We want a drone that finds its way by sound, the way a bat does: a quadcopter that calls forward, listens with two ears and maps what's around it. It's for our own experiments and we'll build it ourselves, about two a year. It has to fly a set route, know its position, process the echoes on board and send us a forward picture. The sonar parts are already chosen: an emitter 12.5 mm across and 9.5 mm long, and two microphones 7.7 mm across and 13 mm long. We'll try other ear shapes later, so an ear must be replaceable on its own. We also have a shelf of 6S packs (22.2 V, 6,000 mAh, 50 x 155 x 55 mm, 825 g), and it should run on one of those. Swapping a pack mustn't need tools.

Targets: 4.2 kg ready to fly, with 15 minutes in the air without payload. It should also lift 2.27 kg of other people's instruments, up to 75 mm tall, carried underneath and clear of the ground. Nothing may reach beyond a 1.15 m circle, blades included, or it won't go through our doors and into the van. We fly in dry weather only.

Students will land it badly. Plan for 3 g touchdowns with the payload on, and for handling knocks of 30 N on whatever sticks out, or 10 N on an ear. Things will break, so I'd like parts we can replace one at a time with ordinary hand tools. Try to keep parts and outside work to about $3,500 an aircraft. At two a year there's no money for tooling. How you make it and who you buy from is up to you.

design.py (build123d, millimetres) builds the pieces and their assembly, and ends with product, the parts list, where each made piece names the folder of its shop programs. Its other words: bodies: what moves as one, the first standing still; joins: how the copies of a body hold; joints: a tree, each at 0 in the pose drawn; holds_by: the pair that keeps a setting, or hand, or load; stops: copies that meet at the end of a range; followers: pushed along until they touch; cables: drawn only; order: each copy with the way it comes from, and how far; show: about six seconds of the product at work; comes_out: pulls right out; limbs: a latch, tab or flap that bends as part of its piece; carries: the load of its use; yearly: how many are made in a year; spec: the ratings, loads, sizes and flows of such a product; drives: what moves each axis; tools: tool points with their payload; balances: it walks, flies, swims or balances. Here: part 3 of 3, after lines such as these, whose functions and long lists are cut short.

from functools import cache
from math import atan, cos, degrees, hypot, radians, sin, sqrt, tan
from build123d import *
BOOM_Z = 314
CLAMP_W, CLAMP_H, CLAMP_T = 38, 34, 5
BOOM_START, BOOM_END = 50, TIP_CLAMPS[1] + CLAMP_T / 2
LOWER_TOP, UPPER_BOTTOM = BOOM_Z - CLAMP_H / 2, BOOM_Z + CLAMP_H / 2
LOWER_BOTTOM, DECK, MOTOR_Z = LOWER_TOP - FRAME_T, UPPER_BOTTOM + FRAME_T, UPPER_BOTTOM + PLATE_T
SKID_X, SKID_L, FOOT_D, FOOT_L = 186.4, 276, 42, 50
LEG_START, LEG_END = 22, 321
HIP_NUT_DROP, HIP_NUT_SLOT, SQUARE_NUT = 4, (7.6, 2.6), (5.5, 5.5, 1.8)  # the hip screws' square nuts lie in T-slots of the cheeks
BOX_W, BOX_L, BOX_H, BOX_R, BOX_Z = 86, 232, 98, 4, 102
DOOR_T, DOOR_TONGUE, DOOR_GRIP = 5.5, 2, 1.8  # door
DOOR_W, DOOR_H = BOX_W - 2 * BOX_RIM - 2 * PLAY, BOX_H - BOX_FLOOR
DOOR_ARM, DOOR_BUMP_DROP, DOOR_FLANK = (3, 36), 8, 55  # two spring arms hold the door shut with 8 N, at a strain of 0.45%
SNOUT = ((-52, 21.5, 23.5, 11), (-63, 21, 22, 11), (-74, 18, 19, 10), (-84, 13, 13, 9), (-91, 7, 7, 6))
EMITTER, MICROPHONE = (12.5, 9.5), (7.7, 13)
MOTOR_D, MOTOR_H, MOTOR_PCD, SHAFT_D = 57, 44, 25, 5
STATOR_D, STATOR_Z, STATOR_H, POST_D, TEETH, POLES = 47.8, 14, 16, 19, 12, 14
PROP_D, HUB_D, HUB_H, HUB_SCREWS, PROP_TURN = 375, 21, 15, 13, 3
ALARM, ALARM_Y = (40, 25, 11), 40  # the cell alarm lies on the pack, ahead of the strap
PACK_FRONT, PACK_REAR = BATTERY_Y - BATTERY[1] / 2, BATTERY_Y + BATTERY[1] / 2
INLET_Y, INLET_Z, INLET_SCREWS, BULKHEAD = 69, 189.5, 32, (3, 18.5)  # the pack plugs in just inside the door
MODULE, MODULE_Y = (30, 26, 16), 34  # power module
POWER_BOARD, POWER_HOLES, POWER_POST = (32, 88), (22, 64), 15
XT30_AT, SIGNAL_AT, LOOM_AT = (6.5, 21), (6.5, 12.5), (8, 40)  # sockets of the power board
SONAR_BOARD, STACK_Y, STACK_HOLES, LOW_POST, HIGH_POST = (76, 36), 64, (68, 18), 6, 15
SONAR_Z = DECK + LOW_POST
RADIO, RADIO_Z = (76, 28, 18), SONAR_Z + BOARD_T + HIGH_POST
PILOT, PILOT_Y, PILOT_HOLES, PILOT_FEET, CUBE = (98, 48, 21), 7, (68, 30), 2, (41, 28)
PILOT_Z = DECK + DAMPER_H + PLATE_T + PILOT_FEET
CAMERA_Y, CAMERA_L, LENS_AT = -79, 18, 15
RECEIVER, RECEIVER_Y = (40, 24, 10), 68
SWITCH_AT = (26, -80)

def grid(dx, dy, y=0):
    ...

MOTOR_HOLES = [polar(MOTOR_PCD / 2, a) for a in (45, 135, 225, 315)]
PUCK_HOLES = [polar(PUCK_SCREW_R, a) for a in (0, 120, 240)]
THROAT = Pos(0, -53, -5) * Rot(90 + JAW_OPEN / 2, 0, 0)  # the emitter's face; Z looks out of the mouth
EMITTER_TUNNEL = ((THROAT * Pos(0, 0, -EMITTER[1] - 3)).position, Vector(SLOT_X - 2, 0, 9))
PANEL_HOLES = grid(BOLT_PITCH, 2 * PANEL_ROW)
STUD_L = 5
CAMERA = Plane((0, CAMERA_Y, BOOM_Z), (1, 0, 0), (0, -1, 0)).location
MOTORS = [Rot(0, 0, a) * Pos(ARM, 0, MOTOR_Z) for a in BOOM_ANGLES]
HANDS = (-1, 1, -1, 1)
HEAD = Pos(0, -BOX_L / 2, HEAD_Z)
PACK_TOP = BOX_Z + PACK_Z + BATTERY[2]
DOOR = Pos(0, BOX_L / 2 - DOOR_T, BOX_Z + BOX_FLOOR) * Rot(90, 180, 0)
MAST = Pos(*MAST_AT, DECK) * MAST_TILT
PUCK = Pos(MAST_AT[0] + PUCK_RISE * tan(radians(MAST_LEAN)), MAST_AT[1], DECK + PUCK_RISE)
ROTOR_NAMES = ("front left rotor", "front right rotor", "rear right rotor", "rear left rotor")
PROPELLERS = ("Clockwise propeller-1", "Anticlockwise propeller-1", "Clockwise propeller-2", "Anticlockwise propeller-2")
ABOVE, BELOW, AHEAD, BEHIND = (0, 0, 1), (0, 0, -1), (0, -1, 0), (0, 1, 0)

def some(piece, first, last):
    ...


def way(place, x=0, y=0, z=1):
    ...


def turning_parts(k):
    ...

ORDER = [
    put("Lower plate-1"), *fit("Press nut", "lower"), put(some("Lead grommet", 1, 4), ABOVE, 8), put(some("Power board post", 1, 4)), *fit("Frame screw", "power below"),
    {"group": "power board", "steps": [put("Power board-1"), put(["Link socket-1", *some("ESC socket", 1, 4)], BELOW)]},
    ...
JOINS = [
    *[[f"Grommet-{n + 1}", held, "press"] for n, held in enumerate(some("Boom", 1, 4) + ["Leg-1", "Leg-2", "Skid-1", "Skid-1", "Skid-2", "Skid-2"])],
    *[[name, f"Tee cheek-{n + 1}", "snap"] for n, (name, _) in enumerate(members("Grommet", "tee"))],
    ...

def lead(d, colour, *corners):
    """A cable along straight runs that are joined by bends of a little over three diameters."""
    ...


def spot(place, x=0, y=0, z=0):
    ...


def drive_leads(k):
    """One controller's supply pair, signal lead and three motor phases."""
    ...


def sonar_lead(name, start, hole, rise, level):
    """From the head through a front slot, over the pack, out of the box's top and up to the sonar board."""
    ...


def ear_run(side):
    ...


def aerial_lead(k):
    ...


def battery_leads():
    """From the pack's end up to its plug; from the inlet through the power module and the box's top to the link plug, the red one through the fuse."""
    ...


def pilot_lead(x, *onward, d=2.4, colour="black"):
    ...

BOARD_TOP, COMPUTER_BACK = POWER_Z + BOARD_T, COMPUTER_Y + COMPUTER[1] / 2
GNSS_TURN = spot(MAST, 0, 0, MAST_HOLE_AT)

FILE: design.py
# Rails
#   22.2 V, 23 A in hover, 43 A with payload, 88 A at most: 6S pack (150 A), 10 AWG pair, XT90 plug and inlet (90 A), power module (150 A sensor), 80 A fuse,
#     XT90 link (90 A), power board (90 A). The fuse carries 88 A for hours and the pack lasts four minutes at that, so only a short circuit opens it
#   22.2 V, 11 A each with payload, 22 A at most: power board, XT30 plug (30 A), 16 AWG pair, 55 A controller set to 22 A; three 16 AWG phases through the boom to each motor
#   5.3 V, 1.3 A of 3: the power module's regulator, to the autopilot's first supply input alone; from the autopilot to radio, receiver and GNSS, each by its own lead
#   5 V, 1.7 A of 3: step-down converter on the power board, behind a 2 A fuse, to the computer, and from it to fan, camera and sonar board;
#     it also stands by on the autopilot's second supply input, behind the autopilot's own selector, so that a short here can't reach the first
#   3.3 V, 0.1 A: regulator on the sonar board, to its controller, clock, amplifier and microphones; the emitter hangs on its 5 V bridge
# Signals
#   throttle: autopilot, loom to the power board, one lead to each controller; the motors have no encoder and no brake
#   stop: the arming switch reaches the autopilot by the same loom and shuts off all four throttles; so does the transmitter, through the receiver.
#     The pack's plug is the isolator: it lies at the tail, just inside the door and 190 mm under the propellers
#   the pack has no guard of its own: the autopilot reads its voltage and current from the power module, and lands at 21 V;
#     a cell alarm on the balance lead buzzes when one cell runs low
#   picture: camera to computer, computer to radio; the radio also carries the autopilot's telemetry
# Signal leads are multi-core and end in latching plugs; the phases part at bullet connectors behind the boom's cap,
# the leads of microphones and emitter at plugs of 1.27 mm pitch just behind them. None of these is drawn
CABLES = [
    *battery_leads(), *[cable for k in range(4) for cable in drive_leads(k)],
    *[pilot_lead(LOOM_AT[0] + dx, (LOOM_AT[0] + dx, LOOM_AT[1], BOARD_TOP), d=1.4, colour=colour) for dx, colour in ((2.5, "red"), (0, "white"), (-2.5, "black"))],  # reserve 5 V, pack voltage, return
    pilot_lead(22.5, (22.5, LOOM_AT[1], 322), (20, 3, 322), (20, 3, 269), (20, 8, 249), (0, 8, 211), (0, 8, INLET_Z), (0, MODULE_Y - MODULE[1] / 2, INLET_Z)),  # power module: 5.3 V, voltage, current, return
    pilot_lead(-LOOM_AT[0], (-LOOM_AT[0], LOOM_AT[1], BOARD_TOP)),  # throttles and arming switch
    pilot_lead(-14, (-14, LOOM_AT[1], UPPER_BOTTOM - 7), (-14, RECEIVER_Y - RECEIVER[1] / 2, UPPER_BOTTOM - 7)),  # receiver
    lead(2.4, "black", (-28, PILOT_Y + PILOT[1] / 2, RADIO_Z + 12), (-28, LOOM_AT[1], RADIO_Z + 12), (28, LOOM_AT[1], RADIO_Z + 12), (28, STACK_Y - RADIO[1] / 2, RADIO_Z + 12)),  # radio
    lead(2.4, "black", (4.5, 2, PILOT_Z), (4.5, 2, UPPER_BOTTOM - 4), (4.5, -44, UPPER_BOTTOM - 4), (4.5, -44, DECK + LOW_POST)),  # autopilot to computer, in a loop that leaves the dampers free
    *[lead(1.6, colour, (x, -LOOM_AT[1], BOARD_TOP), (x, -LOOM_AT[1], DECK + LOW_POST)) for x, colour in ((1.2 - LOOM_AT[0], "red"), (-1.2 - LOOM_AT[0], "black"))],  # the computer's 5 V
    *[lead(1.2, colour, (x, COMPUTER_BACK, SONAR_Z + 4), (x, STACK_Y - SONAR_BOARD[1] / 2 + 1, SONAR_Z + 4))
      for x, colour in ((-1.9, "red"), (-0.6, "white"), (0.6, "green"), (1.9, "black"))],  # computer to sonar board: 5 V, two serial lines, return
    lead(1.6, "grey", (-4.5, COMPUTER_BACK, SONAR_Z + 4), (-4.5, LOOM_AT[1], SONAR_Z + 4), (-4.5, LOOM_AT[1], RADIO_Z + 6), (-4.5, STACK_Y - RADIO[1] / 2, RADIO_Z + 6)),  # picture, computer to radio
    lead(2.4, "black", spot(CAMERA, 0, 0, -CAMERA_L), (0, -51, BOOM_Z), (0, -51, DECK + LOW_POST)),  # camera
    lead(1.6, "black", (SWITCH_AT[0] - 2, SWITCH_AT[1] + 4, LOWER_TOP + 5), (SWITCH_AT[0] - 2, -68, LOWER_TOP + 5), (15, -56, 324), (LOOM_AT[0], -LOOM_AT[1], 324), (LOOM_AT[0], -LOOM_AT[1], BOARD_TOP)),  # arming switch
    lead(2.4, "black", spot(PUCK, 4), spot(MAST, 4, 0, 100), GNSS_TURN, (GNSS_TURN.X, 46, GNSS_TURN.Z), (-40, 46, GNSS_TURN.Z), (-40, PILOT_Y + PILOT[1] / 2, GNSS_TURN.Z)),  # GNSS, in a loop that leaves the dampers free
    aerial_lead(0), aerial_lead(1),
    lead(2, "white", (18.5, PACK_REAR, PACK_TOP - 9), (18.5, PACK_REAR + 9, PACK_TOP - 9), (18.5, PACK_REAR + 9, PACK_TOP + 7), (18.5, ALARM_Y + ALARM[1] / 2, PACK_TOP + 7)),  # balance lead to the cell alarm
    sonar_lead("left ear", ear_run(1), (3, -8), (24.5, 0), 190), sonar_lead("right ear", ear_run(-1), (-3, -8), (-22, 0), 186),
    sonar_lead("emitter", [spot(HEAD * THROAT, 0, 0, -EMITTER[1]), *(spot(HEAD, *p) for p in EMITTER_TUNNEL)], (0, -8), (20, -3), 182),
]

CARBON = {"material": "phenolic laminate", "finish": "#57575a plastic"}
YELLOW = {"material": "ABS", "finish": "#f2ee0a plastic"}
NYLON = {"material": "PA12", "finish": "#4a4a4c plastic"}
MOTOR = "brushless outrunner motor 350 KV 22.2 V 550 W"
PILOT_UNIT, COMPUTER_UNIT, CAMERA_UNIT, GNSS_UNIT = "flight controller module, cube and carrier 5 V 2.5 W", "companion computer with fan 5 V 6 W", "bullet camera 5 V 1 W", "GNSS receiver with compass 5 V 0.5 W"


def thread(d, start, end, male=False):
    return {"male": male, "d": d, "pitch": {2.5: 0.45, 3: 0.5}[d], "from": list(start), "to": list(end)}


def tapped(d, points, start, end):
    return [thread(d, (x, y, start), (x, y, end)) for x, y in points]


def bought(name, finish, material, grams, threads=None):
    return {"bought": name, "finish": finish, "material": material, "grams": grams} | ({"threads": threads} if threads else {})


def post(length, grams, depth, stud=False):
    below = thread(3, (0, 0, 0), (0, 0, -STUD_L), True) if stud else thread(3, (0, 0, 0), (0, 0, depth))
    return bought(f"hexagon standoff M3 x {length}" + ", male and female" * stud, "aluminium", "aluminium", grams, [thread(3, (0, 0, length), (0, 0, length - depth)), below])


def black(standard):
    return {"bought": standard, "finish": "blackened steel"}


DOOR_CATCHES = (("right door catch", 1), ("left door catch", -1))


def door_catch(name, side):
    """One of the door's spring arms; it bends inward."""
    edge, root = DOOR_W / 2 + DOOR_GRIP, DOOR_H - DOOR_ARM[1]
    low, high = sorted((side * (edge - DOOR_ARM[0] - 0.8), side * (edge + 2)))
    return {"name": name, "of": "Door-1", "box": [[low, root + 1, -1], [high, DOOR_H + 1, DOOR_T + 1]],
            "at": list(spot(DOOR, side * (edge - DOOR_ARM[0] / 2), root + 1, DOOR_T / 2)), "axis": way(DOOR, z=side), "range": [0, 1.6]}


product = {
    "name": "Bat-inspired research quadcopter",
    "yearly": 2,
    "pieces": {
        **{name: {"folder": name.lower().replace(" ", "_"), **stuff} for stuff, names in (
            (CARBON, ("Lower plate", "Upper plate", "Motor plate", "Damper plate", "Hip cheek")),
            (CARBON | {"finish": "#66666a plastic"}, ("Mast",)),
            (YELLOW, ("Battery box", "Door", "ESC casing", "Head", "Left ear", "Right ear")),
            (NYLON, ("Boom cap", "Mast foot", "Mast head")),
            ({"material": "aluminium 5052-H32", "finish": "aluminium"}, ("Tee cheek", "Camera plate")),
            ({"material": "aluminium 6061-T6", "finish": "#f28a10 anodised aluminium"}, ("Tube clamp", "Tee clamp")),
            ({"material": "aluminium 6061-T6", "finish": "#2a2a2c anodised aluminium"}, ("Leg bracket",)),
            ({"material": "FR4"}, ("Power board", "Sonar board"))) for name in names},
        # Stock 22 x 20 tube, sold cut to length as multirotor arms and legs, with their lead holes. At 70 GPa a boom bends 0.45 mm under full thrust
        **{name: bought(f"roll-wrapped carbon tube 22 x 20 x {length:g}", "#66666a plastic", "carbon fibre", grams)
           for name, length, grams in (("Boom", BOOM_END - BOOM_START, 31), ("Leg", LEG_END - LEG_START, 30), ("Skid", SKID_L, 28))},
        "Motor base": bought(MOTOR, "aluminium", "aluminium", 30, tapped(3, MOTOR_HOLES, 0, 6)),
        "Lead sleeve": bought(MOTOR, "black rubber", "rubber EPDM", 0.2),
        "Stator": bought(MOTOR, "steel", "steel", 62),
        "Winding": bought(MOTOR, "copper", "copper", 36),
        "Magnets": bought(MOTOR, "nickel", "steel", 28),
        "Bell": bought(MOTOR, "#0c0c0c paint", "steel", 28),
        "Bell cap": bought(MOTOR, "#f4f4f4 paint", "aluminium", 22, tapped(3, grid(HUB_SCREWS, 0)[:2], MOTOR_H, MOTOR_H - 8)),
        "Motor shaft": bought(MOTOR, "steel", "steel", 7),
        "Shaft clip": bought(MOTOR, "blackened steel", "steel", 0.2),
        "Bearing outer ring": bought(MOTOR, "steel", "steel", 3),
        "Bearing inner ring": bought(MOTOR, "steel", "steel", 1.4),
        "Clockwise propeller": bought("carbon propeller 375 mm, clockwise", "#4e4e52 plastic", "carbon fibre", 28),
        "Anticlockwise propeller": bought("carbon propeller 375 mm, anticlockwise", "#4e4e52 plastic", "carbon fibre", 28),
        "ESC": bought("brushless speed controller 55 A, 6S to 8S", "#2c2c30 paint", "aluminium", 101),
        "Battery": bought("lithium polymer battery 6S 22.2 V 6000 mAh 25 C with balance lead", "#3e3e44 plastic", "plastic", 825),
        "Fuse": bought("MIDI fuse 80 A 32 V", "black plastic", "plastic", 6),
        "Cell alarm": bought("lithium cell voltage alarm with buzzer, for 6S balance lead", "black plastic", "plastic", 10),
        "Battery strap": bought("hook-and-loop battery strap 20 x 300 with rubber face", "black fabric", "fabric", 9),
        "Foam pad": bought("self-adhesive EPDM foam pad 10 x 16 x 5", "black rubber", "foam", 0.2),
        "Power module": bought("power module 6S with Hall current sensor 150 A and regulator 5.3 V 3 A", "black plastic", "plastic", 24),
        "Power inlet": bought("XT90 panel socket 90 A", "#e0b020 plastic", "PA6", 10),
        "Battery plug": bought("XT90 anti-spark plug 90 A", "#e0b020 plastic", "PA6", 8),
        "Link socket": bought("XT90 board socket 90 A", "#e0b020 plastic", "PA6", 7),
        "Link plug": bought("XT90 plug 90 A", "#e0b020 plastic", "PA6", 8),
        "ESC socket": bought("XT30 board socket 30 A", "#e0b020 plastic", "PA6", 1),
        "ESC plug": bought("XT30 plug 30 A", "#e0b020 plastic", "PA6", 1),
        "Autopilot carrier": bought(PILOT_UNIT, "#3c393b plastic", "plastic", 42, tapped(2.5, grid(*PILOT_HOLES), -PILOT_FEET, 7.5 - PILOT_FEET)),
        "Autopilot cube": bought(PILOT_UNIT, "#f07838 paint", "aluminium", 33),
        "Computer": bought(COMPUTER_UNIT, "#080808 paint", "aluminium", 95),
        "Computer fan": bought(COMPUTER_UNIT, "#262626 plastic", "plastic", 7),
        "Radio": bought("digital video and telemetry radio with heat sink 5 V 3 W", "#18191b paint", "aluminium", 50),
        "Antenna": bought("flat panel antenna with M3 inserts", "#3c3c3c plastic", "plastic", 26, tapped(3, PANEL_HOLES, 0, 6.2)),
        "Camera": bought(CAMERA_UNIT, "#f0f0f0 paint", "aluminium", 14),
        "Lens lock ring": bought(CAMERA_UNIT, "#d02010 paint", "aluminium", 0.5),
        "Lens": bought(CAMERA_UNIT, "aluminium", "aluminium", 2),
        "GNSS puck": bought(GNSS_UNIT, "#363636 plastic", "plastic", 46, tapped(2.5, PUCK_HOLES, 0, 7)),
        "GNSS light": bought(GNSS_UNIT, "white plastic", "PC", 1.5),
        "Receiver": bought("radio control receiver 2.4 GHz 5 V", "black plastic", "plastic", 12),
        "Arming switch": bought("arming push switch with lamp", "#c81e14 plastic", "plastic", 3),
        "Emitter": bought("ultrasonic emitter, up to 40 kHz, 100 dB, 12.5 x 9.5", "aluminium", "aluminium", 2),
        "Microphone": bought("ultrasonic microphone 20 to 70 kHz 7.7 x 13", "aluminium", "aluminium", 1.5),
        "Grommet": bought("rubber grommet for 22 mm tube, 2 mm panel", "#484848 rubber", "rubber EPDM", 7),
        "Lead grommet": bought("rubber cable grommet for 14 mm hole, 3 mm panel", "black rubber", "rubber EPDM", 0.6),
        "Ear ring": {"bought": "ORING 9.5x1.5"},
        "Foot": bought("ribbed foam rubber skid sleeve for 22 mm tube", "#484848 rubber", "rubber EPDM", 12),
        "Damper": bought("silicone damping ball for 6 mm holes", "#a8e6e0 rubber", "silicone", 1.5),
        # Bolts through the clamps have lock nuts. Screws into metal take thread locker, those in the ABS casings a nylon patch
        "Clamp bolt": black("ISO4762 M3x45"), "Antenna bolt": black("ISO4762 M3x40"), "Propeller screw": black("ISO4762 M3x18"),
        "Case screw": black("ISO4762 M3x16"), "Casing screw": black("ISO4762 M3x12"), "Frame screw": black("ISO4762 M3x8"),
        "Short screw": black("ISO4762 M3x6"), "Small screw": black("ISO4762 M2.5x6"), "Unit screw": black("ISO4762 M2.5x8"), "Button screw": black("ISO7380 M3x6"),
        "Mast screw": black("ISO4762 M3x10"), "Mast bolt": black("ISO4762 M3x35"),
        "Hip screw": black("ISO4762 M3x10"),  # tightened to 0.25 N m only: its nut bears on the laminate's edge
        "Lock screw": black("ISO4762 M3x10"),
        "Hip nut": bought("square nut DIN 562 M3", "zinc steel", "steel", 0.35, tapped(3, [(0, 0)], 0, SQUARE_NUT[2])),
        "Lock insert": {"bought": "INSERT M3x4"}, "Payload insert": {"bought": "INSERT M4x6"},
        "Inlet screw": black("TAPPING 2.9x9.5"), "Lock nut": black("ISO10511 M3"), "Washer": {"bought": "ISO7089 M3"},
        "Press nut": {"bought": "CLINCH M3"},  # the broaching kind, for laminate; its screw draws it onto the plate
        "Pillar": post(CLAMP_H, 2, 10), "Power board post": post(POWER_POST, 0.8, 7), "Deck post": post(LOW_POST, 0.5, 5, True), "Radio post": post(HIGH_POST, 1, 7, True),
    },
    "bodies": {"airframe": ["Lower plate-1"], "door": ["Door-1"],
               **{name: [*turning_parts(k), PROPELLERS[k], *some("Propeller screw", 2 * k + 1, 2 * k + 2)] for k, name in enumerate(ROTOR_NAMES)}},
    "joins": JOINS,
    "joints": [*[{"name": name, "type": "hinge", "on": "airframe", "moves": name, "at": list(spot(MOTORS[k], 0, 0, STATOR_Z)), "axis": ABOVE} for k, name in enumerate(ROTOR_NAMES)],
               {"name": "door", "type": "slide", "on": "airframe", "moves": "door", "at": [0, BOX_L / 2 - DOOR_T / 2, BOX_Z + BOX_H / 2], "axis": ABOVE,
                "range": [0, DOOR_H], "comes_out": True, "holds_by": ["right door catch", "Battery box-1"]}],
    "limbs": [door_catch(name, side) for name, side in DOOR_CATCHES],
    "followers": [{"joint": name, "between": [name, "Battery box-1"], "toward": -1} for name, _ in DOOR_CATCHES],
    "stops": [{"joint": "door", "at": 0, "between": ["Door-1", "Battery box-1"]}],
    # 350 KV gives 0.027 N m an ampere: 18.5 A rated, 22 A peak. A propeller takes 0.25 N m for 10.3 N (3,700 rpm), so 0.28 in hover (11.5 N) and 0.42 with the payload (17.1 N).
    # Full throttle on 22.2 V, with 0.26 ohm for motor and pack, is the peak: 5,700 rpm and 24 N. On a fresh pack the controllers' limit of 22 A keeps it there
    "drives": [{"joint": name, "by": [f"Stator-{k + 1}", f"Magnets-{k + 1}"], "rated": 0.5, "peak": 0.6, "speed": 34200, "brake": False} for k, name in enumerate(ROTOR_NAMES)],
    "tools": [{"on": "Battery box-1", "at": [0, 0, BOX_Z], "payload_kg": 2.27}],
    "carries": [{"on": some("Payload insert", 1, 4), "newtons": 22.3}],
    "balances": True,
    "cables": CABLES,
    "order": ORDER,
    "show": [{"move": {"door": 70}, "seconds": 0.8}, {"move": {"door": 0}, "seconds": 0.8},
             {"move": {name: hand * 360 for name, hand in zip(ROTOR_NAMES, HANDS)}, "seconds": 1.4},
             {"move": {name: hand * 2520 for name, hand in zip(ROTOR_NAMES, HANDS)}, "seconds": 3.5, "steady": True}],
    "spec": {"grams": 4193, "volts": 22.2, "run_hours": 0.25,
             # full thrust on a boom, a landing at 3 g with the payload (on the frame, and on the box with its pack), and knocks on mast, nose, ear and antenna
             "loads": [{"on": "Motor base-1", "newtons": 24, "way": ABOVE, "at": list(spot(MOTORS[0]))}, {"on": "Lower plate-1", "newtons": 145, "way": BELOW},
                       {"on": "Battery box-1", "newtons": 105, "way": BELOW},
                       {"on": "GNSS puck-1", "newtons": 30, "way": [1, 0, 0]}, {"on": "Head-1", "newtons": 30, "way": [1, 0, 0], "at": list(spot(HEAD, 0, SNOUT[-1][0]))},
                       {"on": "Left ear-1", "newtons": 10, "way": [0, 1, 0]}, {"on": "Antenna-1", "newtons": 30, "way": [0, 1, 0]}]},
}
